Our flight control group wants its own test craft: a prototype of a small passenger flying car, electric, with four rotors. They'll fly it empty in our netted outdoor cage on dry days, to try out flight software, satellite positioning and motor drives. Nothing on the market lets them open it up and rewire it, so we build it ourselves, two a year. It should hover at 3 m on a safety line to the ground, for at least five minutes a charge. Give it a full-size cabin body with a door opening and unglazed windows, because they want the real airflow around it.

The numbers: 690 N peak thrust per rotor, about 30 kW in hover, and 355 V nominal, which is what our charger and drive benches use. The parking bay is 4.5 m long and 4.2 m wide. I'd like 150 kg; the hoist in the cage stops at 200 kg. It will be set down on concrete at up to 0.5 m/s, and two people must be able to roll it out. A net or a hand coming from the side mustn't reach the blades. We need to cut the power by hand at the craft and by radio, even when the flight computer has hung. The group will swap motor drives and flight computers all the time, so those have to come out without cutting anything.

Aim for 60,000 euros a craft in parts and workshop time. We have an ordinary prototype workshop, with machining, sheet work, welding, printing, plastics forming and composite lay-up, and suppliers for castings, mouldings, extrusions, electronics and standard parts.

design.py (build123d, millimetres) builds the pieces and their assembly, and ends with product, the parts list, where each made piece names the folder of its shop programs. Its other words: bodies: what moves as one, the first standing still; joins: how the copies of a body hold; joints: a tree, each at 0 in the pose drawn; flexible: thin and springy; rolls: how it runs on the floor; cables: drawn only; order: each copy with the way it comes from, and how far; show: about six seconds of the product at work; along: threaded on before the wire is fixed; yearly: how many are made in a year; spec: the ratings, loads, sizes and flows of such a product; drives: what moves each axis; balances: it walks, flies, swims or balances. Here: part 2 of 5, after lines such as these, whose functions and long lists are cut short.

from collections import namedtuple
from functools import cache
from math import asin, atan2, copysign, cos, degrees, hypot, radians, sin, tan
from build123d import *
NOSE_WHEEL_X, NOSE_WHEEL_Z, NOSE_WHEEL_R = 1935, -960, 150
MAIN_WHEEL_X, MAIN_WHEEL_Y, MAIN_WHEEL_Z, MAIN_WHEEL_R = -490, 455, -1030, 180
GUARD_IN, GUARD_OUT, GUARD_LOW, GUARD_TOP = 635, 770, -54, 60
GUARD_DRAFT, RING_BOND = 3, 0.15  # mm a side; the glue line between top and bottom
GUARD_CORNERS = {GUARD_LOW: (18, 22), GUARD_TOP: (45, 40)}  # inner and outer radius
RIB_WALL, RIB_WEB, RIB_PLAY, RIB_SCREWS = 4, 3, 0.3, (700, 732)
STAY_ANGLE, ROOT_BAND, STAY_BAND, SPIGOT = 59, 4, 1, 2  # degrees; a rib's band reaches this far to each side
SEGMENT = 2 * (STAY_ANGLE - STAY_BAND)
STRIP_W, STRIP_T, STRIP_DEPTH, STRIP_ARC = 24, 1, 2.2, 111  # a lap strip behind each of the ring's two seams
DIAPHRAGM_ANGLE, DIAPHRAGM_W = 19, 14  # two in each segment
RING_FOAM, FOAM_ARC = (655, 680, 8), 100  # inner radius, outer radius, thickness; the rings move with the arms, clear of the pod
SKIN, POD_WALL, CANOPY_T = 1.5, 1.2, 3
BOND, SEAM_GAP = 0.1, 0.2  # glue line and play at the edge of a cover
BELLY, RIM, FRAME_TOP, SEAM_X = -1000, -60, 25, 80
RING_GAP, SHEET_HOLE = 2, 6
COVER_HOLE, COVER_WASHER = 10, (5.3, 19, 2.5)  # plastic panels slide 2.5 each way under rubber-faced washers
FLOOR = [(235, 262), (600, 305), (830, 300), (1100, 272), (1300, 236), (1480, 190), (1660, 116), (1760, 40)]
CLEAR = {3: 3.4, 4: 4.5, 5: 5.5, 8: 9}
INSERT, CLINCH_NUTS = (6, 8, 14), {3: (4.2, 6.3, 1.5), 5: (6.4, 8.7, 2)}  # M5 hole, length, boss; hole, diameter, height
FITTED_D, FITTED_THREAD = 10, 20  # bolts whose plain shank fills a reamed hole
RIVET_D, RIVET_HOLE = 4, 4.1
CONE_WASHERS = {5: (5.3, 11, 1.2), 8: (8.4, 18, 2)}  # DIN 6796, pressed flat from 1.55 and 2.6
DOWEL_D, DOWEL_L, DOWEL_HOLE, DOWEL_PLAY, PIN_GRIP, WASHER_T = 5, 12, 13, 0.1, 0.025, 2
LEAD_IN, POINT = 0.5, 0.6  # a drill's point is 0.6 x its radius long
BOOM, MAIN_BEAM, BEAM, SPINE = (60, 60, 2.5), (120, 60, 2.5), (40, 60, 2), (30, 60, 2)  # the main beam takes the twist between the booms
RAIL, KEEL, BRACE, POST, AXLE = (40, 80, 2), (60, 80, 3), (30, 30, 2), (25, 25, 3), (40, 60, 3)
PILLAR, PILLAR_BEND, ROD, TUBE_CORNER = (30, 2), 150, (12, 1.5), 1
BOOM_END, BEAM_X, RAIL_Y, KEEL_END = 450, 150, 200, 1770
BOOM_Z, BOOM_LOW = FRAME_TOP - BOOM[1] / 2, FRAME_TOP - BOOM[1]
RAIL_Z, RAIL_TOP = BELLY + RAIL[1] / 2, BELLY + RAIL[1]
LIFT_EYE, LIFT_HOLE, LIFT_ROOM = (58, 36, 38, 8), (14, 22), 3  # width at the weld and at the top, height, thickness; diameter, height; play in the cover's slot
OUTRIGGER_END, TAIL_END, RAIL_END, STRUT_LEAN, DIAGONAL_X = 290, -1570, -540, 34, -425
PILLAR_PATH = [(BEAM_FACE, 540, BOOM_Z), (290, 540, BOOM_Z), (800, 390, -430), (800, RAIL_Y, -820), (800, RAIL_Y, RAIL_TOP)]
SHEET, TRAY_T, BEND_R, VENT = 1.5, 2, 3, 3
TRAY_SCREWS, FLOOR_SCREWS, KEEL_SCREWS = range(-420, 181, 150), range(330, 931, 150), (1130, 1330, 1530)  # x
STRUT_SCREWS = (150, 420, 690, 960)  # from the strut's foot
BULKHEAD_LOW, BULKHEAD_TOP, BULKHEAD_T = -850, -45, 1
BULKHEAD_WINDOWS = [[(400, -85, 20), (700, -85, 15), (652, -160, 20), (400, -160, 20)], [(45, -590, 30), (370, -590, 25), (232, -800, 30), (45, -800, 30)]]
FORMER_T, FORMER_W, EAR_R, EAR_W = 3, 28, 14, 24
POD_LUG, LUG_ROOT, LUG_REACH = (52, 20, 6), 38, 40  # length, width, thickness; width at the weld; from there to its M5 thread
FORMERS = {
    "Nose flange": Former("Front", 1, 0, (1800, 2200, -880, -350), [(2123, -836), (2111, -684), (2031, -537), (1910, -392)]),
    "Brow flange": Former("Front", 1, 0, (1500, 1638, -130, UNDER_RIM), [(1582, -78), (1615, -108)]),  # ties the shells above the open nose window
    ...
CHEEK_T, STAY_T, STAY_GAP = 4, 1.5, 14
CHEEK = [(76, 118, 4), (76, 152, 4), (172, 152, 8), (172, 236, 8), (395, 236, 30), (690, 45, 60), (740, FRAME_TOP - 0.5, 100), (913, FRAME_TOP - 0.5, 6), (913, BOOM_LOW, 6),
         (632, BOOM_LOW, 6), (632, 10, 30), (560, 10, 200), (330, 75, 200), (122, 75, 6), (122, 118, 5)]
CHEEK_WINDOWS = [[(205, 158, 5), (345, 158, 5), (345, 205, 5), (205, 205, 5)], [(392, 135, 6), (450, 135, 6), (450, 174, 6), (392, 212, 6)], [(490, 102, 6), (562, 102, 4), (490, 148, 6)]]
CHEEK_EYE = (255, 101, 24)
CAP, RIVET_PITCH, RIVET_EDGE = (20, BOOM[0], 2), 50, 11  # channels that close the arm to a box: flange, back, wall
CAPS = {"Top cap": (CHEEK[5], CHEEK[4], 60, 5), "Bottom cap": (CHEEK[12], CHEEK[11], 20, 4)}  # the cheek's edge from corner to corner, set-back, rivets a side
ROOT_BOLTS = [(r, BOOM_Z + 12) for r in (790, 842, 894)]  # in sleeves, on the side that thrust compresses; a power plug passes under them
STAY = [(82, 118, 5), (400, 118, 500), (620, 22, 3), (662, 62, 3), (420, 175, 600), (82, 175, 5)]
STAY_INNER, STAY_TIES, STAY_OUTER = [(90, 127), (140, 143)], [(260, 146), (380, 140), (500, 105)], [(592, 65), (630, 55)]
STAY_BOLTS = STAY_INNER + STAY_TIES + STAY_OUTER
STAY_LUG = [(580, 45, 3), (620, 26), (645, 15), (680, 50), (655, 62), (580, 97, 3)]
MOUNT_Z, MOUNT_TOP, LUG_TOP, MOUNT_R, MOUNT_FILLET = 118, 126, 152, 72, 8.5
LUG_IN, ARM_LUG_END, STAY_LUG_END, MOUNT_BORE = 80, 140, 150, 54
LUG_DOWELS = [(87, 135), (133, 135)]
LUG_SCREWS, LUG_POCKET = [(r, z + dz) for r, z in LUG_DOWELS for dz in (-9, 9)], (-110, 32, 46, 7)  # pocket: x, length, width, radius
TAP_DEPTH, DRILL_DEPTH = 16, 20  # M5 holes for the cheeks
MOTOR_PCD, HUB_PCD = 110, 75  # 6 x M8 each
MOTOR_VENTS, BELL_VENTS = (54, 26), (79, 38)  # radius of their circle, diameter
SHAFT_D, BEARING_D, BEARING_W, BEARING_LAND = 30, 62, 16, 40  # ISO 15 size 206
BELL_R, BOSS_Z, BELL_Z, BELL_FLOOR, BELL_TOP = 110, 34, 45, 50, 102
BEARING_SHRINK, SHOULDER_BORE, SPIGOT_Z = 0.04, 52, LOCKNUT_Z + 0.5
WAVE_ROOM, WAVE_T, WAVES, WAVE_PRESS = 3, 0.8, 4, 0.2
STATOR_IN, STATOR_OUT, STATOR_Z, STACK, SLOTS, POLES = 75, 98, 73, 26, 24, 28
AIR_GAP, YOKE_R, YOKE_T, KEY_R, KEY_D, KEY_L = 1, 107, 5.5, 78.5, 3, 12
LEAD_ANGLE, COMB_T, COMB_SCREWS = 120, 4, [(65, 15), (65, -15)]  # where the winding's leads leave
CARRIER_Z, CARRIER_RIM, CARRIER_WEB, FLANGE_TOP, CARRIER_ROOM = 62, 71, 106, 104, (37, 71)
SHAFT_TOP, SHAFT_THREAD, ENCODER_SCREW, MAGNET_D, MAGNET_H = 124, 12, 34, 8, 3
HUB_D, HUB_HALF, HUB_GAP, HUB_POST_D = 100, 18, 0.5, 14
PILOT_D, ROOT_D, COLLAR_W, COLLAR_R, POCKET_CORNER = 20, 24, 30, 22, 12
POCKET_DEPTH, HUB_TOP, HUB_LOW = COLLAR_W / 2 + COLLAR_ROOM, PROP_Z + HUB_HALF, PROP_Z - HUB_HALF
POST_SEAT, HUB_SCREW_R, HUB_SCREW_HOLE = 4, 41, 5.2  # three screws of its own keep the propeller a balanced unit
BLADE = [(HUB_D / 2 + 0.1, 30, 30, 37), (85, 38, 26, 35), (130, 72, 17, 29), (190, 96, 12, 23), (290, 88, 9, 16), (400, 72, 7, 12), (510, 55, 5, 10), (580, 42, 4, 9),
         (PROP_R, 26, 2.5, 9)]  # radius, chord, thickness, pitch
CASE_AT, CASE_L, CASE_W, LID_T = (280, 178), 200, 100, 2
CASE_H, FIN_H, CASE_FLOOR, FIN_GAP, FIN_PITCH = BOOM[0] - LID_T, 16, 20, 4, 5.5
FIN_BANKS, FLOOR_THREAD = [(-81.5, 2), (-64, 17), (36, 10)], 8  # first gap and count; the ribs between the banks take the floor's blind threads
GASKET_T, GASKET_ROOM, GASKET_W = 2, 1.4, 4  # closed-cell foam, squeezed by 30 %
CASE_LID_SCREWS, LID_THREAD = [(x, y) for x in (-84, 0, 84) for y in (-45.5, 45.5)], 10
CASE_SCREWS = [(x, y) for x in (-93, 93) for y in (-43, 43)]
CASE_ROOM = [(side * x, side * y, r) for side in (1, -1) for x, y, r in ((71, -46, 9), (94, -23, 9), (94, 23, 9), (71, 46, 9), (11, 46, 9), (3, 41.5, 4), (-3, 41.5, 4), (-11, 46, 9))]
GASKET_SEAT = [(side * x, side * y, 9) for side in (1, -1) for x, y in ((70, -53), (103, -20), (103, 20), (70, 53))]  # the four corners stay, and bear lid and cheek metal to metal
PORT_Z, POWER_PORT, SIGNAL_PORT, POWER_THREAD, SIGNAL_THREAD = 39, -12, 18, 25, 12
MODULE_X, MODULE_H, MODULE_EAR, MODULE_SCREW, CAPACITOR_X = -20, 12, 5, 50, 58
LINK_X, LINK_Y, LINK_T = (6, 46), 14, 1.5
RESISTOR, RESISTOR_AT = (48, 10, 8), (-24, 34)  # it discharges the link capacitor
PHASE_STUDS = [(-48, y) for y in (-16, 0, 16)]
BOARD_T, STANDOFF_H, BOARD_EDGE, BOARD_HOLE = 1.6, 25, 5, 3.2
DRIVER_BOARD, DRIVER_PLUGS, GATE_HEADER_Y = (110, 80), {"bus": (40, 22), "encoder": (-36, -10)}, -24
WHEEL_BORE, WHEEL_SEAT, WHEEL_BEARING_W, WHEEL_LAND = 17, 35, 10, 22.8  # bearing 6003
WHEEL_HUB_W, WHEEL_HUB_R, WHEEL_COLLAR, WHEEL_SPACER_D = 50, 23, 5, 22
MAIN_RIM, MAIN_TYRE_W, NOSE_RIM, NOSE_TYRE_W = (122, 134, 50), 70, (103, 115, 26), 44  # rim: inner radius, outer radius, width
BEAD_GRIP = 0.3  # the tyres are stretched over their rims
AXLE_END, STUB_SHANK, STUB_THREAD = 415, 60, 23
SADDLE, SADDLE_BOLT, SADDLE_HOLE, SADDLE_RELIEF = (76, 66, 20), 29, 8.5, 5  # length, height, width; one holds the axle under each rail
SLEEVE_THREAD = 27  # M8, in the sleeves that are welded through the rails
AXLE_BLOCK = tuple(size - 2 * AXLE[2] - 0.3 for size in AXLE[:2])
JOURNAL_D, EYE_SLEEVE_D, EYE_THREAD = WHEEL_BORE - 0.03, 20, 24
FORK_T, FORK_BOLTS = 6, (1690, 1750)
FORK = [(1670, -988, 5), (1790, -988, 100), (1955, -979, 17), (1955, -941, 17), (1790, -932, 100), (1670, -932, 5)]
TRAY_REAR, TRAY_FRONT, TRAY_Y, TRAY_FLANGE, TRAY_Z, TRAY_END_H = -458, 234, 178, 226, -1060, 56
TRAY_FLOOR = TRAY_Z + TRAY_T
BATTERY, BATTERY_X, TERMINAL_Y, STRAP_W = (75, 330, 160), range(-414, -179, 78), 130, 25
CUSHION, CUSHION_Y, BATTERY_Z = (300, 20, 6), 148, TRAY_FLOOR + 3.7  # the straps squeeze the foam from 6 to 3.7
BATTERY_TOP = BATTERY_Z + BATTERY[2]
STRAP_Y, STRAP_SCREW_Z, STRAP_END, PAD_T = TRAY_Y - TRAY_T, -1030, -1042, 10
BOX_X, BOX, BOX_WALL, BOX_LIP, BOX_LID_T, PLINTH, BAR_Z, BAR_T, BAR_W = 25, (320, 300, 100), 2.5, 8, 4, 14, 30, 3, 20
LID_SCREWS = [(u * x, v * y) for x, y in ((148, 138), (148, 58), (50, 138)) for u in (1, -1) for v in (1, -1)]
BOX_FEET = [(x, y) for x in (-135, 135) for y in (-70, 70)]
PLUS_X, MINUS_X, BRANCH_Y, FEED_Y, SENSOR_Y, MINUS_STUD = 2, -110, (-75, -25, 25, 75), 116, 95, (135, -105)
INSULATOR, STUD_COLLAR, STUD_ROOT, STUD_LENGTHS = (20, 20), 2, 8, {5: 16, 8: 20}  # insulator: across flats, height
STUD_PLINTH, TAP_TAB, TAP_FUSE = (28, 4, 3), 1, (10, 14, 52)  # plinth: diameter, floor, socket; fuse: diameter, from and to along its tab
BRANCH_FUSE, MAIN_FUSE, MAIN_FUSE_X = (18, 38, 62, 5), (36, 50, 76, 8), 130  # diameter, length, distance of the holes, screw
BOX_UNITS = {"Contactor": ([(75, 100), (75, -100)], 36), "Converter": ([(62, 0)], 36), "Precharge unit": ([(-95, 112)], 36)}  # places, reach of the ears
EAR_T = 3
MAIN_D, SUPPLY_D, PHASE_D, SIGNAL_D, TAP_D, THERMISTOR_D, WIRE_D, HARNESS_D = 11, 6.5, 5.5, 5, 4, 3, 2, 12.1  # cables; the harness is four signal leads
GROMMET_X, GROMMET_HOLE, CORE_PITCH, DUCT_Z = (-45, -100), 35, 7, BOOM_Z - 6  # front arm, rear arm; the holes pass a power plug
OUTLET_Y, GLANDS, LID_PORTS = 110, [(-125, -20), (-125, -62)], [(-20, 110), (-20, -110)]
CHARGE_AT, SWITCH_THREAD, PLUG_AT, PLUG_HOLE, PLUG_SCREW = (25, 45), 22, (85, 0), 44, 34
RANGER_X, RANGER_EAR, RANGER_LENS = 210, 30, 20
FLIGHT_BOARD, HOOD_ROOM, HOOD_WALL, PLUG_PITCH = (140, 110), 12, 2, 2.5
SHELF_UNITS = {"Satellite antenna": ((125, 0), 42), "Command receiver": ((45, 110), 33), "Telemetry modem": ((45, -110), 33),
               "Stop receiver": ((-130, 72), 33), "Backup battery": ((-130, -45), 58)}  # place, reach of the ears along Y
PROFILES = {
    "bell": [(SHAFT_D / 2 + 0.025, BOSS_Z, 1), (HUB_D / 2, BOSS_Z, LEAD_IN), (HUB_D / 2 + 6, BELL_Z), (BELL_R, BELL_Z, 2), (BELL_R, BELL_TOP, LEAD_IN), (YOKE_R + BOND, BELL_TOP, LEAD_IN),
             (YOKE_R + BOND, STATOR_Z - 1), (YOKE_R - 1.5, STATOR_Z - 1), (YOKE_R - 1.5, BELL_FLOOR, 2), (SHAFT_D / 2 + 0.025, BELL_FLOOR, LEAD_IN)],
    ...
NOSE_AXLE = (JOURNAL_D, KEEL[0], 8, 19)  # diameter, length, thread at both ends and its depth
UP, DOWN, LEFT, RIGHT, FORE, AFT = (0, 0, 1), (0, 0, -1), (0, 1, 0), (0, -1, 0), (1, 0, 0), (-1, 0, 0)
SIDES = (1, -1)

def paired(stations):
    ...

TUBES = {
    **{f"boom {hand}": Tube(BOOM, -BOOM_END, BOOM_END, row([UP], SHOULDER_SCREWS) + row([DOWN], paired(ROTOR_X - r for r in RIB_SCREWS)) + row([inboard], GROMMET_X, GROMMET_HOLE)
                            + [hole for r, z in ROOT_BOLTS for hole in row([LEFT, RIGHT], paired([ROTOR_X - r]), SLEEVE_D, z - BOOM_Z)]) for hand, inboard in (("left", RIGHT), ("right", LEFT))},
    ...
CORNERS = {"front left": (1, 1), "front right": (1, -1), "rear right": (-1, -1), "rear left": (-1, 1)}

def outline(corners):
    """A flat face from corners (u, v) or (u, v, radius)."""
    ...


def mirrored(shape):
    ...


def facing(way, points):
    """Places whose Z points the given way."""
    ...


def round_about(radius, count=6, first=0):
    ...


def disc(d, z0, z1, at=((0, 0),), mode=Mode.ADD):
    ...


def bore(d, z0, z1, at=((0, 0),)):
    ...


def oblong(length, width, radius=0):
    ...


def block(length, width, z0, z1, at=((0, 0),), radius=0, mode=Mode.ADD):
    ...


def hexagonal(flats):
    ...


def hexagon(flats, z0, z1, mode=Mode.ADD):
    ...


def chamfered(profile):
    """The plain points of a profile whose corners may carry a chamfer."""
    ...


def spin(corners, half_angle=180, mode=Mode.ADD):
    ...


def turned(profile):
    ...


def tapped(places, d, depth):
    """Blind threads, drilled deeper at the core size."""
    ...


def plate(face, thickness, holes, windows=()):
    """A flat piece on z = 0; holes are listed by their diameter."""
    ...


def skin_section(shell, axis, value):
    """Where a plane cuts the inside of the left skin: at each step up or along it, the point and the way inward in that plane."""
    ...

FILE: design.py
def former(name):
    shell, axis, station, (u0, u1, v0, v1), bolts, ear = FORMERS[name]
    near, far = (skin_section(shell, axis, station + t) for t in (0, FORMER_T))
    # The square-cut edge clears the skin at both faces.
    edge = [(p + n * max(0, (far[k][0] - p).dot(n)), n) for k, (p, n) in near.items() if k in far and u0 - 60 < p.X < u1 + 60 and v0 - 30 < p.Y < v1 + 30]
    outside, middle, inside = ([p + n * depth for p, n in edge] for depth in (0, FORMER_W / 2, FORMER_W))
    with BuildSketch() as shape:
        with BuildLine():
            Spline(*outside)
            Spline(*inside)
            for k in (0, -1):
                Line(outside[k], inside[k])
        make_face()
        Polygon((u0, v0), (u1, v0), (u1, v1), (u0, v1), align=None, mode=Mode.INTERSECT)
        for place in ear[1:]:
            foot = min(middle, key=lambda p: (p - Vector(place)).length)
            SlotCenterPoint((foot + Vector(ear[0])) / 2, foot, EAR_W)
        for centre in (*bolts, *ear[:1]):
            with Locations(centre):
                Circle(EAR_R)
    return plate(shape.face(), FORMER_T, {d: holes for d, holes in ((SHEET_HOLE, bolts), (COVER_HOLE, ear[:1])) if holes})


def make_nose_flange():
    return former("Nose flange")


def make_brow_flange():
    return former("Brow flange")


def make_cheek_former():
    return former("Cheek former")


def make_chin_former():
    return former("Chin former")


def make_front_knee():
    return former("Front knee")


def make_door_former():
    return former("Door former")


def make_front_sill_flange():
    return former("Front sill flange")


def make_front_lintel_flange():
    return former("Front lintel flange")


def make_front_rim_flange():
    return former("Front rim flange")


def make_rear_sill_flange():
    return former("Rear sill flange")


def make_rear_lintel_flange():
    return former("Rear lintel flange")


def make_sponson_former():
    return former("Sponson former")


def make_tail_knee():
    return former("Tail knee")


def make_tail_flange():
    return former("Tail flange")


def make_rear_rim_flange():
    return former("Rear rim flange")


def make_lifting_eye():
    (foot, top, height, thickness), (d, z) = LIFT_EYE, LIFT_HOLE
    return plate(outline([(-foot / 2, 0), (foot / 2, 0), (top / 2, height, 16), (-top / 2, height, 16)]), thickness, {d: [(0, z)]})


def make_pod_lug():
    length, width, thickness = POD_LUG
    tip = length - LUG_REACH
    return plate(outline([(-LUG_REACH, -LUG_ROOT / 2), (tip, -width / 2, 8), (tip, width / 2, 8), (-LUG_REACH, LUG_ROOT / 2)]), thickness, {5: [(0, 0)]})


# ---- Rotor guards

def guard_half(z, depth=0):
    """The ring's section above or below the seam, at a depth under its outside."""
    (inner, outer), level = GUARD_CORNERS[z], z - copysign(depth, z)
    return [(GUARD_IN + depth, 0), (GUARD_IN + GUARD_DRAFT + depth, level, inner - depth), (GUARD_OUT - GUARD_DRAFT - depth, level, outer - depth), (GUARD_OUT - depth, 0)]


def guard_section(depth=0):
    return guard_half(GUARD_LOW, depth) + guard_half(GUARD_TOP, depth)[2:0:-1]


def guard_segment(z):
    with BuildPart() as segment:
        spin(guard_half(z) + guard_half(z, SKIN)[::-1], SEGMENT / 2)
        split(bisect_by=Plane((0, 0, copysign(RING_BOND / 2, z)), z_dir=(0, 0, z)))
    return segment.part


def make_guard_top():
    return guard_segment(GUARD_TOP)


def make_guard_bottom():
    return guard_segment(GUARD_LOW)


STRIP_RADII = {"inner": GUARD_IN + STRIP_DEPTH, "outer": GUARD_OUT - STRIP_DEPTH - STRIP_T}


def seam_strip(seam):
    r = STRIP_RADII[seam]
    with BuildPart() as strip:
        spin([(r, -STRIP_W / 2), (r + STRIP_T, -STRIP_W / 2), (r + STRIP_T, STRIP_W / 2), (r, STRIP_W / 2)], STRIP_ARC / 2)
    return strip.part


def make_inner_seam_strip():
    return seam_strip("inner")


def make_outer_seam_strip():
    return seam_strip("outer")


def make_diaphragm():
    with BuildSketch() as shape:
        add(outline(guard_section(SKIN + BOND)))
        with Locations((GUARD_IN, 0), (GUARD_OUT, 0)):
            Rectangle(2 * (STRIP_DEPTH + STRIP_T + BOND), STRIP_W + 2 * SEAM_GAP, mode=Mode.SUBTRACT)
    return plate(shape.face(), FORMER_T, {}, [guard_section(DIAPHRAGM_W)])


def make_ring_foam():
    inner, outer, thickness = RING_FOAM
    with BuildPart() as foam:
        spin([(inner, 0), (outer, 0), (outer, thickness), (inner, thickness)], FOAM_ARC / 2)
    return foam.part


def rib_hoop(band):
    """A band flush with the ring, with a spigot on each side and a web."""
    spin(guard_section(), band)
    spin(guard_section(SKIN + BOND), band + SPIGOT)
    spin(guard_section(RIB_WALL), band + 2 * SPIGOT, Mode.SUBTRACT)
    extrude(Plane.XZ * outline(guard_section(RIB_WALL / 2)), RIB_WEB / 2, both=True)


def make_root_rib():
    middle, inner, outer = (GUARD_IN + GUARD_OUT) / 2, BOOM[0] / 2 - RIB_PLAY, BOOM[0] / 2 + CHEEK_T + RIB_PLAY
    screws = [(r, 0) for r in RIB_SCREWS]
    with BuildPart() as socket:
        block(200, 2 * (outer + RIB_WEB), BOOM_LOW - RIB_WEB, FRAME_TOP + RIB_PLAY + RIB_WEB, [(middle, 0)])
        disc(18, GUARD_LOW, BOOM_LOW, screws)
        spin(guard_section(RIB_WALL / 2), ROOT_BAND, Mode.INTERSECT)
    with BuildPart() as rib:
        rib_hoop(ROOT_BAND)
        add(socket.part)
        block(200, 2 * outer, BOOM_LOW, FRAME_TOP + RIB_PLAY, [(middle, 0)], mode=Mode.SUBTRACT)
        slit = Plane.XZ * outline([(CHEEK[4][0], BOOM_LOW - RIB_PLAY), *[(r, z + 3) for r, z, _ in CHEEK[4:7]], (GUARD_OUT, FRAME_TOP + RIB_PLAY), (GUARD_OUT, BOOM_LOW - RIB_PLAY)])
        extrude([Pos(Y=side * (inner + outer) / 2) * slit for side in SIDES], (outer - inner) / 2, both=True, mode=Mode.SUBTRACT)
        bore(CLEAR[5], GUARD_LOW, BOOM_LOW, screws)
        bore(11, GUARD_LOW, BOOM_LOW - RIB_WALL, screws)
    return rib.part


def make_stay_rib():
    with BuildPart() as rib:
        rib_hoop(STAY_BAND)
        add(Plane.XZ.offset(-STAY_GAP / 2) * plate(outline(STAY_LUG), STAY_GAP, {CLEAR[5]: STAY_OUTER}))
        with Locations(*facing(LEFT, [((GUARD_IN + GUARD_OUT) / 2, RIB_WEB / 2, 0)])):
            Hole(VENT / 2, RIB_WEB)  # the ring's outer segment breathes through it
    return rib.part


def make_stay_plate():
    return plate(outline(STAY), STAY_T, {CLEAR[5]: STAY_BOLTS})


def make_stay_spacer():
    return turned(PROFILES["stay spacer"])


# ---- Frame

def hole_mouth(section, wall, x, offset):
    """Where a hole enters a tube."""
    return (x, wall[1] * section[0] / 2, offset) if wall[1] else (x, offset, wall[2] * section[-2] / 2)


def tube(name):
    section, start, end, holes, lean = TUBES[name]
    wall, square = section[-1], Vector(cos(radians(lean)), sin(radians(lean)))
    with BuildPart() as piece:
        with BuildSketch(Plane.YZ.offset(start - 50)):
            if len(section) == 3:
                RectangleRounded(section[0], section[1], TUBE_CORNER)
                Rectangle(section[0] - 2 * wall, section[1] - 2 * wall, mode=Mode.SUBTRACT)
            else:
                Circle(section[0] / 2)
                Circle(section[0] / 2 - wall, mode=Mode.SUBTRACT)
        extrude(amount=end - start + 100)
        split(bisect_by=Plane((start, 0, 0), z_dir=square))
        split(bisect_by=Plane((end, 0, 0), z_dir=-square))
        for way, x, offset, d in holes:
            with Locations(*facing(way, [hole_mouth(section, way, x, offset)])):
                Hole(d / 2, wall + 1)
    return piece.part


def make_boom_left():
    return tube("boom left")


def make_boom_right():
    return tube("boom right")


def make_main_beam():
    return tube("main beam")


def make_cross_beam():
    return tube("cross beam")


def make_rail():
    return tube("rail")


def make_floor_tie():
    return tube("floor tie")


def make_keel():
    return tube("keel")


def make_rear_keel():
    return tube("rear keel")


def make_nose_spine():
    return tube("nose spine")


def make_middle_spine():
    return tube("middle spine")


def make_tail_spine():
    return tube("tail spine")


def make_outrigger():
    return tube("outrigger")


def make_rear_strut():
    return tube("rear strut")


def make_nose_post():
    return tube("nose post")


def make_diagonal():
    return tube("diagonal")


def make_hanger():
    return tube("hanger")


def make_tail_stay():
    return tube("tail stay")


def make_axle_beam():
    return tube("axle beam")


def make_pillar_left():
    with BuildPart() as pillar:
        with BuildLine():
            FilletPolyline(*PILLAR_PATH, radius=PILLAR_BEND)
        with BuildSketch(Plane(PILLAR_PATH[0], z_dir=FORE)):
            Circle(PILLAR[0] / 2)
            Circle(PILLAR[0] / 2 - PILLAR[1], mode=Mode.SUBTRACT)
        sweep()
    return pillar.part


def make_pillar_right():
    return mirrored(make_pillar_left())


def on_strut(side, along):
    """(y, z) on a rear strut's centre line."""
    return side * (RAIL_Y + along * sin(radians(STRUT_LEAN))), RAIL_TOP + along * cos(radians(STRUT_LEAN))


def make_bulkhead():
    edge = [(RAIL_Y + BRACE[0] / 2 + (z - RAIL_TOP) * tan(radians(STRUT_LEAN)), z, 8) for z in (BULKHEAD_LOW, BULKHEAD_TOP)]
    return plate(outline(edge + [(-y, z, r) for y, z, r in edge[::-1]]), BULKHEAD_T, {SHEET_HOLE: [on_strut(side, s) for side in SIDES for s in STRUT_SCREWS]},
                 [[(side * y, z, r) for y, z, r in window] for side in SIDES for window in BULKHEAD_WINDOWS])


FLOOR_HOLES = [*[(x, y) for x in FLOOR_SCREWS for y in paired([RAIL_Y])], *[(x, 0) for x in KEEL_SCREWS]]


def make_floor_pan():
    return plate(outline([(x, y, 20) for x, y in FLOOR] + [(x, -y, 20) for x, y in FLOOR[::-1]]), SHEET, {SHEET_HOLE: FLOOR_HOLES})


def make_sleeve():
    return turned(PROFILES["sleeve"])


def make_rail_sleeve():
    with BuildPart() as sleeve:
        spin(chamfered(PROFILES["rail sleeve"]))
        bore(8, 0, SLEEVE_THREAD)
    return sleeve.part


def make_eye_sleeve():
    with BuildPart() as sleeve:
        spin(chamfered(PROFILES["eye sleeve"]))
        tapped(facing(DOWN, [(0, 0, 0)]), 12, EYE_THREAD)
    return sleeve.part


# ---- Arms, motors and propellers

CHEEK_SCREWS = LUG_SCREWS + [(CASE_AT[0] + x, CASE_AT[1] + y) for x, y in CASE_SCREWS]
ARM = Plane((0, 0, 0), x_dir=AFT, z_dir=LEFT).location
STAYS = [Rot(Z=side * STAY_ANGLE) * Plane.XZ.location for side in SIDES]
MOUNT_TAPS = round_about(ENCODER_SCREW, 2) + [tuple(Vector(at).rotate(Axis.Z, LEAD_ANGLE))[:2] for at in COMB_SCREWS]
DOWEL_MOUTHS = [place for side in SIDES for place in facing((0, side, 0), [(-r, side * BOOM[0] / 2, z) for r, z in LUG_DOWELS])]
STATOR_SCREWS = round_about(KEY_R, 3, 60)
YOKE_SCREWS, COUNTERSINK = [Rot(Z=45 + 90 * k) * facing(FORE, [(BELL_R, 0, STATOR_Z + STACK / 2)])[0] for k in range(4)], 6.72
HUB_BOLTS, HUB_SCREWS = round_about(HUB_PCD / 2, first=30), round_about(HUB_SCREW_R, 3, 60)
CAP_PLACES = {name: Pos(*a[:2]) * Rot(Z=degrees(atan2(b[1] - a[1], b[0] - a[0]))) * Pos(X=back) for name, (a, b, back, _) in CAPS.items()}
CAP_HOLES = {name: [(RIVET_PITCH * (k + 0.5), RIVET_EDGE) for k in range(count)] for name, (*_, count) in CAPS.items()}
CAP_RIVETS = [tuple((CAP_PLACES[name] * Pos(*hole)).position)[:2] for name, holes in CAP_HOLES.items() for hole in holes]
CHEEK_HOLES = {FITTED_D: ROOT_BOLTS, CLEAR[5]: CHEEK_SCREWS, DOWEL_D + DOWEL_PLAY: LUG_DOWELS, RIVET_HOLE: CAP_RIVETS}


def make_arm_cheek():
    return plate(outline(CHEEK), CHEEK_T, CHEEK_HOLES | {CHEEK_EYE[2]: [CHEEK_EYE[:2]]}, CHEEK_WINDOWS)


def cap(name):
    flange, back, wall = CAP
    with BuildPart() as channel:
        with BuildSketch(Plane.YZ):
            Rectangle(flange, back, align=(Align.MIN, Align.CENTER))
            with Locations((wall, 0)):
                Rectangle(flange, back - 2 * wall, align=(Align.MIN, Align.CENTER), mode=Mode.SUBTRACT)
        extrude(amount=RIVET_PITCH * len(CAP_HOLES[name]))
        bore(RIVET_HOLE, -back, back, CAP_HOLES[name])
    return channel.part


def make_top_cap():
    return cap("Top cap")


def make_bottom_cap():
    return cap("Bottom cap")


def mount_plan():
    with BuildSketch() as plan:
        Circle(MOUNT_R)
        RectangleRounded(ARM_LUG_END, BOOM[0], 2, align=(Align.MAX, Align.CENTER))
        with Locations(*[Rot(Z=side * STAY_ANGLE) for side in SIDES]):
            RectangleRounded(STAY_LUG_END, STAY_GAP, 2, align=(Align.MIN, Align.CENTER))
        fillet([v for v in plan.vertices() if abs(hypot(v.X, v.Y) - MOUNT_R) < 0.01 and abs(v.Y) > 1], MOUNT_FILLET)
    return plan.face()


def make_motor_mount():
    (x, length, width, corner), tight = LUG_POCKET, (DOWEL_D - PIN_GRIP) / 2
    seat = turned([(0, 0), (tight, 0), (tight, -DOWEL_HOLE), (0, -DOWEL_HOLE - POINT * tight)])
    with BuildPart() as mount:
        extrude(Pos(Z=MOUNT_Z) * mount_plan(), LUG_TOP - MOUNT_Z, dir=UP)
        bore(2 * LUG_IN, MOUNT_TOP, LUG_TOP)
        block(length, width, MOUNT_TOP, LUG_TOP, [(x, 0)], corner, Mode.SUBTRACT)
        spin(chamfered([(0, SPIGOT_Z), (BEARING_D / 2 - 0.025, SPIGOT_Z, LEAD_IN), (BEARING_D / 2 - 0.025, MOUNT_Z), (0, MOUNT_Z)]))
        bore(MOUNT_BORE, SPIGOT_Z, MOUNT_TOP)
        bore(MOTOR_VENTS[1], MOUNT_Z, MOUNT_TOP, round_about(MOTOR_VENTS[0], first=30))
        bore(CLEAR[8], MOUNT_Z, MOUNT_TOP, round_about(MOTOR_PCD / 2))
        bore(4, MOUNT_Z, MOUNT_TOP, MOUNT_TAPS)
        add([mouth * seat for mouth in DOWEL_MOUTHS], mode=Mode.SUBTRACT)
        for side in SIDES:
            tapped(facing((0, side, 0), [(-r, side * BOOM[0] / 2, z) for r, z in LUG_SCREWS]), 5, TAP_DEPTH)
        with Locations(*STAYS):
            bore(CLEAR[5], -STAY_GAP, STAY_GAP, STAY_INNER)
    return mount.part


def make_stator_carrier():
    with BuildPart() as carrier:
        spin(chamfered(PROFILES["carrier"]))
        spin([(CARRIER_ROOM[0], CARRIER_RIM), (CARRIER_ROOM[1], CARRIER_RIM), (CARRIER_ROOM[1], CARRIER_WEB), (CARRIER_ROOM[0], CARRIER_WEB)], mode=Mode.SUBTRACT)
        bore(MOTOR_VENTS[1], CARRIER_WEB, MOUNT_Z, round_about(MOTOR_VENTS[0], first=30))
        bore(8, CARRIER_WEB, MOUNT_Z, round_about(MOTOR_PCD / 2))
        bore(KEY_D - PIN_GRIP, STATOR_Z + STACK, FLANGE_TOP, [(KEY_R, 0)])
        bore(3, STATOR_Z + STACK, FLANGE_TOP, STATOR_SCREWS)
    return carrier.part


def make_motor_bell():
    with BuildPart() as bell:
        spin(chamfered(PROFILES["bell"]))
        bore(BELL_VENTS[1], BOSS_Z, BELL_FLOOR, round_about(BELL_VENTS[0]))
        bore(8, BOSS_Z, BELL_FLOOR, HUB_BOLTS)
        bore(HUB_POST_D, BOSS_Z, BOSS_Z + POST_SEAT, HUB_BOLTS)
        with Locations(*YOKE_SCREWS):
            CounterSinkHole(CLEAR[3] / 2, COUNTERSINK / 2, BELL_R - YOKE_R + 1, 90)
    return bell.part


def make_rotor_shaft():
    return turned(PROFILES["shaft"])


def make_magnet_holder():
    return turned(PROFILES["holder"])


def make_inner_spacer():
    return turned(PROFILES["inner spacer"])


def make_wave_spring():
    """One wave, from crest to crest, laid round the ring; the crests reach into shoulder and bearing."""
    inner, outer, rise, steps = SHOULDER_BORE / 2 + 0.5, BEARING_D / 2 - 0.3, (WAVE_ROOM - WAVE_T) / 2 + WAVE_PRESS, 12
    with BuildPart() as wave:
        for k in range(steps + 1):
            with BuildSketch(Rot(Z=360 * k / steps / WAVES) * Plane.XZ.location):
                with Locations(((inner + outer) / 2, WAVE_ROOM / 2 + rise * cos(radians(360 * k / steps)))):
                    Rectangle(outer - inner, WAVE_T)
        loft()
    with BuildPart() as spring:
        with PolarLocations(0, WAVES):
            add(wave.part)
    return spring.part


def make_hub_post():
    return turned(PROFILES["hub post"])


def hub_pocket():
    """Three flats, on which the blades' collars pull."""
    return outline([(x, y, POCKET_CORNER) for x, y in round_about(2 * COLLAR_R, 3, 60)])


def make_hub_half():
    with BuildPart() as half:
        spin(chamfered([(PILOT_D / 2, HUB_GAP / 2), (HUB_D / 2, HUB_GAP / 2), (HUB_D / 2, HUB_HALF, 2), (PILOT_D / 2, HUB_HALF, LEAD_IN)]))
        extrude(hub_pocket(), POCKET_DEPTH, mode=Mode.SUBTRACT)
        with PolarLocations(HUB_D / 3, 3):
            Cylinder(ROOT_D / 2, HUB_D / 2, rotation=(0, 90, 0), mode=Mode.SUBTRACT)
        bore(8.2, 0, HUB_HALF, HUB_BOLTS)
        bore(HUB_SCREW_HOLE, 0, HUB_HALF, HUB_SCREWS)
    return half.part


def make_blade_anticlockwise():
    with BuildPart() as blade:
        for r, chord, thickness, pitch in BLADE:
            blunt = 0.5 * (1 - thickness / chord)
            with BuildSketch(Rot(X=pitch) * Plane.YZ.offset(r).location):
                with BuildLine():
                    points = [(u * chord / 2, thickness / 2 * (v * (1 + blunt * u) + blunt * v * v)) for u, v in round_about(1, 12)]
                    add(Edge.make_spline([Vector(p) for p in points], periodic=True, parameters=list(range(13))))
                make_face()
        loft()
        with Locations(Plane.YZ.location):
            disc(ROOT_D, COLLAR_R, BLADE[0][0])
        extrude(Plane.YZ.offset(COLLAR_R) * oblong(COLLAR_W, COLLAR_W, 4), -10)  # the square collar bounds the pitch, 1.3 degrees each way
    return blade.part


def make_blade_clockwise():
    return mirrored(make_blade_anticlockwise())


TOOTH_W, COIL_R, COIL_L, COIL_W, OVERHANG = 9, 89, 11, 20, 8
WINDING_LEADS = [(PHASE_D, -n * 360 / SLOTS) for n in (-1, 0, 1)] + [(THERMISTOR_D, 180 / SLOTS)]  # diameter, angle


def make_lead_comb():
    """Grips the three phases and the thermistor's lead over the winding; they snap in from its rim."""
    with BuildPart() as comb:
        spin([(62, 0), (COIL_R + 7, 0), (COIL_R + 7, COMB_T), (62, COMB_T)], 21)
        bore(CLEAR[4], 0, COMB_T, COMB_SCREWS)
        for d, angle in WINDING_LEADS:
            bore(d, 0, COMB_T, round_about(COIL_R, 1, angle))
            with PolarLocations(COIL_R + 5, 1, angle):
                Box(10, 0.8 * d, 2 * COMB_T, mode=Mode.SUBTRACT)
    return comb.part


def make_stator():
    with BuildPart() as core:
        with BuildSketch(Plane.XY.offset(STATOR_Z)):
            Circle(STATOR_OUT)
            Circle(STATOR_OUT - 2.5, mode=Mode.SUBTRACT)
            with PolarLocations(STATOR_OUT, SLOTS, 180 / SLOTS):
                Rectangle(8, 4, mode=Mode.SUBTRACT)
            with PolarLocations(COIL_R - 0.5, SLOTS):
                Rectangle(16, TOOTH_W)
            Circle(STATOR_IN + 7.5)
            Circle(STATOR_IN, mode=Mode.SUBTRACT)
        extrude(amount=STACK)
        bore(KEY_D + DOWEL_PLAY, FLANGE_TOP - KEY_L - 1, FLANGE_TOP, [(KEY_R, 0)])
        bore(CLEAR[3], STATOR_Z, STATOR_Z + STACK, STATOR_SCREWS)
    return core.part


def make_winding():
    top = STATOR_Z + STACK + OVERHANG
    with BuildPart() as winding:
        with BuildSketch(*[Rot(Z=360 * k / SLOTS) * Plane.YZ.offset(COIL_R).location for k in range(SLOTS)]):
            with Locations((0, STATOR_Z + STACK / 2)):
                RectangleRounded(COIL_W, STACK + 2 * OVERHANG, 6)
                Rectangle(TOOTH_W, STACK, mode=Mode.SUBTRACT)
        extrude(amount=COIL_L / 2, both=True)
        spin([(COIL_R - 2, top - 1), (COIL_R + 2, top - 1), (COIL_R + 2, top + 2), (COIL_R - 2, top + 2)])
    return winding.part


def make_magnet_ring():
    with BuildPart() as ring:
        with BuildSketch(Plane.XY.offset(STATOR_Z - 1)):
            Circle(YOKE_R)
            Circle(STATOR_OUT + AIR_GAP, mode=Mode.SUBTRACT)
            with PolarLocations(STATOR_OUT + AIR_GAP, POLES):
                Rectangle(2 * (YOKE_R - YOKE_T - STATOR_OUT - AIR_GAP), 3, mode=Mode.SUBTRACT)
        extrude(amount=STACK + 2)
        with Locations(*YOKE_SCREWS):
            Hole(3 / 2, BELL_R - YOKE_R + YOKE_T)
    return ring.part


def make_ring(inside, outside, width):
    with BuildPart() as ring:
        disc(outside, 0, width)
        bore(inside, 0, width)
    return ring.part


def make_shaft_locknut():  # ISO 2982 KM6
    with BuildPart() as nut:
        spin([(SHAFT_D / 2, 0), (19, 0), (22.5, 2), (22.5, 7), (SHAFT_D / 2, 7)])
        with PolarLocations(22.5, 4):
            Box(4, 5, 14, mode=Mode.SUBTRACT)
    return nut.part


def make_pin(d, length):
    with BuildPart() as pin:
        disc(d, 0, length)
    return pin.part


def make_encoder():
    with BuildPart() as encoder:
        spin(chamfered([(0, 0), (ENCODER_SCREW + 5, 0), (ENCODER_SCREW + 5, EAR_T), (25, EAR_T), (25, 14, 2), (0, 14)]))
        disc(12, 14, 20)
        bore(CLEAR[4], 0, EAR_T, round_about(ENCODER_SCREW, 2))
    return encoder.part


# ---- Inverters

def board_holes(size, x0=0):
    return [(x0 + x * (size[0] / 2 - BOARD_EDGE), y * (size[1] / 2 - BOARD_EDGE)) for x, y in CORNERS.values()]


FIN_SLOTS = [(first + FIN_PITCH * k, 0) for first, count in FIN_BANKS for k in range(count)]
MODULE_SCREWS = [(MODULE_X + x, 0) for x in paired([MODULE_SCREW])]


def ports(y):
    return [place for side in SIDES for place in facing((side, 0, 0), [(side * CASE_L / 2, side * y, PORT_Z)])]


def make_inverter_case():
    with BuildPart() as case:
        block(CASE_L, CASE_W, 0, CASE_H, radius=3)
        block(FIN_GAP, CASE_W, 0, FIN_H, FIN_SLOTS, mode=Mode.SUBTRACT)
        extrude(Pos(Z=CASE_FLOOR) * outline(CASE_ROOM), CASE_H, mode=Mode.SUBTRACT)
        for way, z in ((DOWN, 0), (UP, CASE_H)):
            tapped(facing(way, [(x, y, z) for x, y in CASE_SCREWS]), 5, TAP_DEPTH)
        tapped(facing(UP, [(x, y, CASE_H) for x, y in CASE_LID_SCREWS]), 3, LID_THREAD)
        extrude(Pos(Z=CASE_H) * outline(GASKET_SEAT), -GASKET_ROOM, mode=Mode.SUBTRACT)
        for d, holes in ((4, MODULE_SCREWS), (3, board_holes(DRIVER_BOARD, MODULE_X))):
            tapped(facing(UP, [(x, y, CASE_FLOOR) for x, y in holes]), d, FLOOR_THREAD)
        for y, thread in ((POWER_PORT, POWER_THREAD), (SIGNAL_PORT, SIGNAL_THREAD)):
            with Locations(*ports(y)):
                Hole(thread / 2, 10)
    return case.part


def make_inverter_lid():
    with BuildPart() as lid:
        block(CASE_L, CASE_W, 0, LID_T, radius=3)
        bore(CLEAR[5], 0, LID_T, CASE_SCREWS)
        with Locations(*[(x, y, LID_T) for x, y in CASE_LID_SCREWS]):
            CounterSinkHole(CLEAR[3] / 2, COUNTERSINK / 2, LID_T, 90)
    return lid.part


def make_inverter_gasket():
    with BuildSketch() as rim:
        Rectangle(CASE_L, CASE_W)
        add(outline(GASKET_SEAT), mode=Mode.INTERSECT)
    return plate(rim.face(), GASKET_T, {CLEAR[3]: [(x, y) for x, y in CASE_LID_SCREWS if x == 0]}, [CASE_ROOM])


def make_link_bar():
    return plate(Pos(sum(LINK_X) / 2, 0) * oblong(LINK_X[1] - LINK_X[0] + 14, 14, 2), LINK_T, {CLEAR[4]: [(x, 0) for x in LINK_X]})


def make_driver_board():
    return plate(oblong(*DRIVER_BOARD, 3), BOARD_T, {BOARD_HOLE: board_holes(DRIVER_BOARD)})


def make_flight_board():
    return plate(oblong(*FLIGHT_BOARD, 3), BOARD_T, {BOARD_HOLE: board_holes(FLIGHT_BOARD)})


HEADER_PIN, HEADER_TIP, HEADER_PINS = 0.64, STANDOFF_H - 8.5, [(MODULE_X + 2.54 * (k - 5.5), GATE_HEADER_Y) for k in range(12)]


def make_gate_header():
    """Soldered under the driver board, it plugs into the power module."""
    with BuildPart() as header:
        block(30.5, 2.5, STANDOFF_H - 2.5, STANDOFF_H, [(MODULE_X, GATE_HEADER_Y)])
        block(HEADER_PIN, HEADER_PIN, HEADER_TIP, STANDOFF_H, HEADER_PINS)
    return header.part


def make_power_module():
    with BuildPart() as module:
        block(2 * MODULE_SCREW + 10, 54, 0, MODULE_EAR, [(MODULE_X, 0)], 4)
        block(68, 54, MODULE_EAR, MODULE_H, [(MODULE_X, 0)])
        block(31, 3, MODULE_H, STANDOFF_H - 3, [(MODULE_X, GATE_HEADER_Y)])
        block(HEADER_PIN, HEADER_PIN, HEADER_TIP - 1, STANDOFF_H, HEADER_PINS, mode=Mode.SUBTRACT)
        disc(7, MODULE_H, MODULE_H + 6, PHASE_STUDS)
        bore(CLEAR[4], 0, MODULE_EAR, MODULE_SCREWS)
        bore(4, MODULE_H - 10, MODULE_H, [(LINK_X[0], y) for y in paired([LINK_Y])])
    return module.part


def make_link_capacitor():
    with BuildPart() as capacitor:
        block(44, 70, 0, MODULE_H, [(CAPACITOR_X, 0)], 3)
        bore(4, MODULE_H - 10, MODULE_H, [(LINK_X[1], y) for y in paired([LINK_Y])])
    return capacitor.part


def make_discharge_resistor():
    with BuildPart() as resistor:
        block(*RESISTOR[:2], 0, RESISTOR[2], [RESISTOR_AT], 1)
    return resistor.part


PLUG_L = {POWER_THREAD: 36, SWITCH_THREAD: 26, SIGNAL_THREAD: 28}
PANEL_THREAD_L = 10


def make_connector(thread):
    """A panel socket with its keyed plug and coupling ring."""
    r, length = thread / 2, PLUG_L[thread]
    with BuildPart() as connector:
        spin([(0, -PANEL_THREAD_L), (r, -PANEL_THREAD_L), (r, 6), (r + 2, 6), (r + 2, 16), (r, 16), (r, length - 6), (0.75 * r, length), (0, length)])
        hexagon(thread + 4, 0, 3)
    return connector.part


# ---- Landing gear

SADDLE_SLOT = (AXLE[0] / 2 + BOND, AXLE[1] + BOND)  # half width, depth
SADDLE_RELIEFS = [(x, 1.5 - SADDLE_SLOT[1]) for x in paired([SADDLE_SLOT[0] - 1.5])]


def make_axle_saddle():
    """Bonded round the axle beam; its legs are bolted hard against the rail's sleeves."""
    (length, height, width), (half, depth) = SADDLE, SADDLE_SLOT
    with BuildPart() as saddle:
        block(length, height, 0, width, [(0, -height / 2)], 1)
        block(2 * half, depth, 0, width, [(0, -depth / 2)], mode=Mode.SUBTRACT)
        bore(SADDLE_RELIEF, 0, width, SADDLE_RELIEFS)
        with Locations(Plane.XZ.location):
            bore(SADDLE_HOLE, 0, height, [(x, width / 2) for x in paired([SADDLE_BOLT])])
    return saddle.part

def make_axle_block():
    """Fills the end of the axle beam and seats a stub."""
    with BuildPart() as seat:
        block(STUB_SHANK, AXLE_BLOCK[1], -AXLE_BLOCK[0] / 2, AXLE_BLOCK[0] / 2, radius=1)
        Cylinder(WHEEL_SPACER_D / 2, STUB_SHANK, rotation=(0, 90, 0), mode=Mode.SUBTRACT)
        bore(CLEAR[8], -AXLE[0], AXLE[0])
    return seat.part


def make_stub_axle():
    with BuildPart() as stub:
        spin(chamfered(PROFILES["stub"]))
        with Locations(Plane.XZ.location):
            bore(CLEAR[8], -AXLE[0], AXLE[0], [(0, -STUB_SHANK / 2)])
    return stub.part


def make_nose_axle():
    d, length, thread, depth = NOSE_AXLE
    with BuildPart() as axle:
        spin(chamfered([(0, 0), (d / 2, 0, LEAD_IN), (d / 2, length, LEAD_IN), (0, length)]))
        tapped(facing(DOWN, [(0, 0, 0)]) + facing(UP, [(0, 0, length)]), thread, depth)
    return axle.part


def make_wheel_spacer():
    return turned(PROFILES["wheel spacer"])


def make_wheel_collar():
    return turned(PROFILES["wheel collar"])


FORK_HOLES = {FITTED_D: [(x, RAIL_Z) for x in FORK_BOLTS], 8.2: [(NOSE_WHEEL_X, NOSE_WHEEL_Z)]}


def make_fork_plate():
    return plate(outline(FORK), FORK_T, FORK_HOLES)


def rim_well(r):
    return [(r, -10), (r - 5, -4), (r - 5, 4), (r, 10)]


def hub_and_rim(inner, outer, width):
    half = WHEEL_HUB_W / 2
    spin([(inner, -width / 4), (outer, -width / 2), *rim_well(outer), (outer, width / 2), (inner, width / 4)])
    disc(2 * WHEEL_HUB_R, -half, half)
    bore(WHEEL_SEAT - 4, -half, half)
    for side in SIDES:
        bore(WHEEL_SEAT - 0.02, side * half, side * (half - WHEEL_BEARING_W))


def make_main_wheel():
    with BuildPart() as wheel:
        spoke = outline([(0, -13), (MAIN_RIM[0] + 3, -8), (MAIN_RIM[0] + 3, 8), (0, 13)])
        extrude([Rot(Z=72 * k) * spoke for k in range(5)], 11, both=True)
        hub_and_rim(*MAIN_RIM)
    return wheel.part


def make_nose_wheel():
    with BuildPart() as wheel:
        for k in range(20):
            foot, head = Vector(WHEEL_HUB_R - 3, 0, SIDES[k % 2] * 18).rotate(Axis.Z, 18 * k + 9), Vector(NOSE_RIM[0] + 3, 0).rotate(Axis.Z, 18 * k + 9)
            with Locations(Plane(foot, z_dir=head - foot).location):
                disc(2.6, 0, (head - foot).length)
        hub_and_rim(*NOSE_RIM)
    return wheel.part


def make_main_tyre():
    r, rim, half = MAIN_WHEEL_R, MAIN_RIM[1] - BEAD_GRIP, MAIN_TYRE_W / 2
    with BuildPart() as tyre:
        spin([(rim, -half, 9), (r, -half, 20), (r, -14), (r - 4, -12), (r, -10), (r, 10), (r - 4, 12), (r, 14), (r, half, 20), (rim, half, 9), *rim_well(rim)[::-1]])
        with PolarLocations(r, 16, 11):
            Box(12, 4, MAIN_TYRE_W, mode=Mode.SUBTRACT)
    return tyre.part


def make_nose_tyre():
    rim, half = NOSE_RIM[1] - BEAD_GRIP, NOSE_TYRE_W / 2
    with BuildPart() as tyre:
        spin([(rim, -half, 8), (NOSE_WHEEL_R, -half, 19), (NOSE_WHEEL_R, half, 19), (rim, half, 8), *rim_well(rim)[::-1]])
    return tyre.part


EYE_SHANK, EYE_Z, EYE_R = 20.5, 28, 21


def make_tether_eye():  # M12; the ring swivels into the line of the pull
    with BuildPart() as eye:
        disc(12, -EYE_SHANK, 0)
        disc(30, 0, 10)
        with Locations(Plane.XZ.location * Pos(0, EYE_Z)):
            Torus(EYE_R, 6, rotation=(0, 0, 90))
    return eye.part


# ---- Battery, switchgear and avionics

def symmetric(half):
    """A section from the corners of its left half."""
    return outline(half + [(-y, *rest) for y, *rest in half[::-1]])


TRAY_HOLES = [(x, y) for x in TRAY_SCREWS for y in paired([RAIL_Y])]
TRAY_FLOOR_HOLES = [*[(BOX_X + x, y) for x, y in BOX_FEET], *[(RANGER_X, y) for y in paired([RANGER_EAR])]]
STRAP_SCREWS, TRAY_RELIEF, OUTER_BEND = [(x, STRAP_SCREW_Z) for x in BATTERY_X], 8, BEND_R + TRAY_T


def make_battery_tray():
    length, middle = TRAY_FRONT - TRAY_REAR - 2 * TRAY_RELIEF, (TRAY_FRONT + TRAY_REAR) / 2
    section = symmetric([(TRAY_Y, TRAY_Z, OUTER_BEND), (TRAY_Y, BELLY - TRAY_T, BEND_R), (TRAY_FLANGE, BELLY - TRAY_T), (TRAY_FLANGE, BELLY),
                         (STRAP_Y, BELLY, OUTER_BEND), (STRAP_Y, TRAY_FLOOR, BEND_R)])
    with BuildPart() as tray:
        extrude(Plane.YZ.offset(middle) * section, length / 2, both=True)
        for x, inward in ((TRAY_REAR, 1), (TRAY_FRONT, -1)):
            wall = [(TRAY_RELIEF, 0), (0, 0, OUTER_BEND), (0, TRAY_END_H), (TRAY_T, TRAY_END_H), (TRAY_T, TRAY_T, BEND_R), (TRAY_RELIEF, TRAY_T)]
            extrude(Plane.XZ * outline([(x + inward * u, TRAY_Z + v, *r) for u, v, *r in wall]), TRAY_Y - TRAY_RELIEF, both=True)
        bore(SHEET_HOLE, TRAY_Z, BELLY, TRAY_HOLES + TRAY_FLOOR_HOLES)
        bore(RANGER_LENS + 2, TRAY_Z, BELLY, [(RANGER_X, 0)])
        with Locations(Plane.XZ.location):
            bore(SHEET_HOLE, -TRAY_Y, TRAY_Y, STRAP_SCREWS)
    return tray.part


def make_battery_strap():
    inside = STRAP_Y - TRAY_T
    section = symmetric([(STRAP_Y, BATTERY_TOP, OUTER_BEND), (STRAP_Y, STRAP_END), (inside, STRAP_END), (inside, BATTERY_TOP - TRAY_T, BEND_R)])
    with BuildPart() as strap:
        extrude(Plane.YZ * section, STRAP_W / 2, both=True)
        with Locations(Plane.XZ.location):
            bore(CLINCH_NUTS[5][0], -TRAY_Y, TRAY_Y, [(0, STRAP_SCREW_Z)])
    return strap.part


def make_battery_cushion():
    return plate(oblong(*CUSHION[:2], 2), CUSHION[2], {})


def make_battery_pad():
    """Inside a strap's leg, squeezed by a tenth against the module's end."""
    return plate(oblong(20, 50, 2), PAD_T, {})


TERMINAL_X, TERMINAL_H = 24, 14


def make_battery_module():
    length, width, height = BATTERY
    with BuildPart() as module:
        extrude(Plane.YZ * (Pos(0, height / 2) * oblong(width, height, 6)), length / 2, both=True)
        block(STRAP_W + 0.6, width, height - TRAY_T, height, mode=Mode.SUBTRACT)
        disc(20, height, height + TERMINAL_H, [(TERMINAL_X, TERMINAL_Y), (-TERMINAL_X, -TERMINAL_Y)])
        block(12, 30, height, height + 8, [(TERMINAL_X, 0)])
    return module.part


FUSE_Z, FUSE_TAB = BAR_Z + BAR_T, 2
UNIT_SCREWS = [(x + dx, y) for places, ear in BOX_UNITS.values() for x, y in places for dx in paired([ear])]
# Stud terminals by thread: x, y, height of the collar's face, thickness of what is clamped on it
STUDS = {
    5: [*[(MINUS_X, y, BAR_Z, BAR_T) for y in BRANCH_Y], *[(PLUS_X, y, BAR_Z, BAR_T + FUSE_TAB) for y in BRANCH_Y], *[(PLUS_X - BRANCH_FUSE[2], y, FUSE_Z, FUSE_TAB) for y in BRANCH_Y]],
    8: [(MAIN_FUSE_X, MAIN_FUSE[2] / 2, FUSE_Z, FUSE_TAB + TAP_TAB), (*MINUS_STUD, FUSE_Z, TAP_TAB), (PLUS_X, FEED_Y, BAR_Z, BAR_T + TAP_TAB),
        (MAIN_FUSE_X, -MAIN_FUSE[2] / 2, FUSE_Z, FUSE_TAB), (MINUS_X, -FEED_Y, BAR_Z, BAR_T)],
}
STUD_KINDS, STUD_H = {"Branch": 5, "Main": 8}, INSULATOR[1] + STUD_COLLAR
TAPS = [Pos(x, y, z + grip - TAP_TAB) * Rot(Z=angle) for (x, y, z, grip), angle in zip(STUDS[8], (105, 115, 180))]  # on battery plus, battery minus and the plus bar


def make_switchgear_box():
    (length, width, height), (hole, insert, boss), (plinth, floor, socket) = BOX, INSERT, STUD_PLINTH
    rim = height - GASKET_ROOM
    with BuildPart() as box:
        block(length, width, 0, rim, radius=8)
        block(length - 2 * BOX_WALL, width - 2 * BOX_WALL, BOX_WALL, rim - BOX_LIP, radius=8 - BOX_WALL, mode=Mode.SUBTRACT)
        block(length - 2 * BOX_LIP, width - 2 * BOX_LIP, BOX_WALL, rim, radius=4, mode=Mode.SUBTRACT)
        disc(boss, 0, PLINTH + 2, BOX_FEET)
        bore(hole, 0, insert + 4, BOX_FEET)
        for places, top in ((UNIT_SCREWS, PLINTH), (LID_SCREWS, height)):
            disc(boss, top - PLINTH, top, places)
            bore(hole, top - insert - 4, top, places)
        for seat in (BAR_Z, FUSE_Z):
            places, foot = [(x, y) for studs in STUDS.values() for x, y, z, _ in studs if z == seat], seat - STUD_H
            disc(plinth, 0, foot + socket, places)
            extrude([Pos(x, y, foot) * hexagonal(INSULATOR[0] + 2 * SEAM_GAP) for x, y in places], socket, mode=Mode.SUBTRACT)
            bore(CLEAR[5], 0, foot, places)
            bore(11, 0, foot - floor, places)
    return box.part


def make_box_gasket():
    with BuildPart() as gasket:
        block(*BOX[:2], 0, GASKET_T, radius=8)
        block(BOX[0] - 2 * GASKET_W, BOX[1] - 2 * GASKET_W, 0, GASKET_T, radius=8 - GASKET_W, mode=Mode.SUBTRACT)
    return gasket.part


def make_stud_insulator():
    flats, height = INSULATOR
    with BuildPart() as insulator:
        hexagon(flats, 0, height)
        bore(5, 0, STUD_ROOT)
        hexagon(10, height - STUD_ROOT, height, Mode.SUBTRACT)
    return insulator.part


def make_stud(d):
    with BuildPart() as stud:
        hexagon(10, INSULATOR[1] - STUD_ROOT, INSULATOR[1])
        disc(CONE_WASHERS[d][1] + 1, INSULATOR[1], STUD_H)
        disc(d, STUD_H, STUD_H + STUD_LENGTHS[d])
    return stud.part


def make_tap_fuse():
    d, start, end = TAP_FUSE
    with BuildPart() as fuse:
        block(2 * start, 18, 0, TAP_TAB, [(start - 9, 0)], 5)
        with Locations(Plane.YZ.location):
            disc(d, start, end, [(0, (d + TAP_TAB) / 2)])
        bore(CLEAR[8], 0, TAP_TAB)
    return fuse.part


OUTLETS = [(GROMMET_X[x < 0] - BOX_X, y * OUTLET_Y) for x, y in CORNERS.values()]
PLUG_SCREWS = [(PLUG_AT[0] + x, PLUG_AT[1]) for x in paired([PLUG_SCREW])]
LID_HOLES = {CLEAR[5]: LID_SCREWS, CLEAR[4]: PLUG_SCREWS, POWER_THREAD + 0.5: OUTLETS + GLANDS, SWITCH_THREAD + 0.5: [CHARGE_AT], SIGNAL_THREAD + 0.5: LID_PORTS, PLUG_HOLE + 1: [PLUG_AT]}


def make_switchgear_lid():
    return plate(oblong(*BOX[:2], 8), BOX_LID_T, LID_HOLES)


def make_bus_bar():
    return plate(Pos(0, (BRANCH_Y[0] + FEED_Y) / 2) * oblong(BAR_W, FEED_Y - BRANCH_Y[0] + 26, 3), BAR_T,
                 {CLEAR[5]: [(0, y) for y in BRANCH_Y], CLEAR[8]: [(0, FEED_Y)]})


def make_fuse(d, length, holes, screw):
    with BuildPart() as fuse:
        block(holes + 3 * screw, 0.75 * d, 0, FUSE_TAB)
        with Locations(Plane.YZ.location):
            disc(d, -length / 2, length / 2, [(0, FUSE_TAB / 2)])
        bore(CLEAR[screw], 0, FUSE_TAB, round_about(holes / 2, 2))
    return fuse.part


def make_current_sensor():
    with BuildPart() as sensor:
        block(36, 14, -9, 16, radius=2)
        block(BAR_W + 0.2, 14, -0.1, BAR_T + 0.1, mode=Mode.SUBTRACT)
    return sensor.part


def ears(reach, hole, thickness=EAR_T):
    block(2 * reach + 14, 14, 0, thickness, radius=5)
    bore(hole, 0, thickness, round_about(reach, 2))


CONTACTOR_H, CONTACTOR_STUD = 66, 14


def make_contactor():
    with BuildPart() as contactor:
        ears(BOX_UNITS["Contactor"][1], CLEAR[5])
        spin([(0, 0), (28, 0), (28, CONTACTOR_H - 14, 4), (0, CONTACTOR_H - 14)])
        disc(10, CONTACTOR_H - 14, CONTACTOR_H, round_about(CONTACTOR_STUD, 2))
    return contactor.part


def cased_unit(reach, width, height, screw, aerial=0):
    """An electronic unit in a case with two ears."""
    with BuildPart() as unit:
        ears(reach, CLEAR[screw])
        block(2 * reach - 14, width, 0, height, radius=3)
        if aerial:
            disc(8, height, height + aerial, [(reach - 16, 0)])
    return unit.part


def make_converter():
    return cased_unit(BOX_UNITS["Converter"][1], 100, 22, 5)


def make_precharge_unit():
    return cased_unit(BOX_UNITS["Precharge unit"][1], 36, 30, 5)


def make_radio():
    return cased_unit(SHELF_UNITS["Stop receiver"][1], 34, 16, 3, aerial=110)


def make_backup_battery():
    return cased_unit(SHELF_UNITS["Backup battery"][1], 66, 28, 3)


def make_satellite_antenna():
    with BuildPart() as antenna:
        ears(SHELF_UNITS["Satellite antenna"][1], CLEAR[3])
        spin([(0, 0), (35, 0), (35, 24, 12), (0, 24)])
    return antenna.part
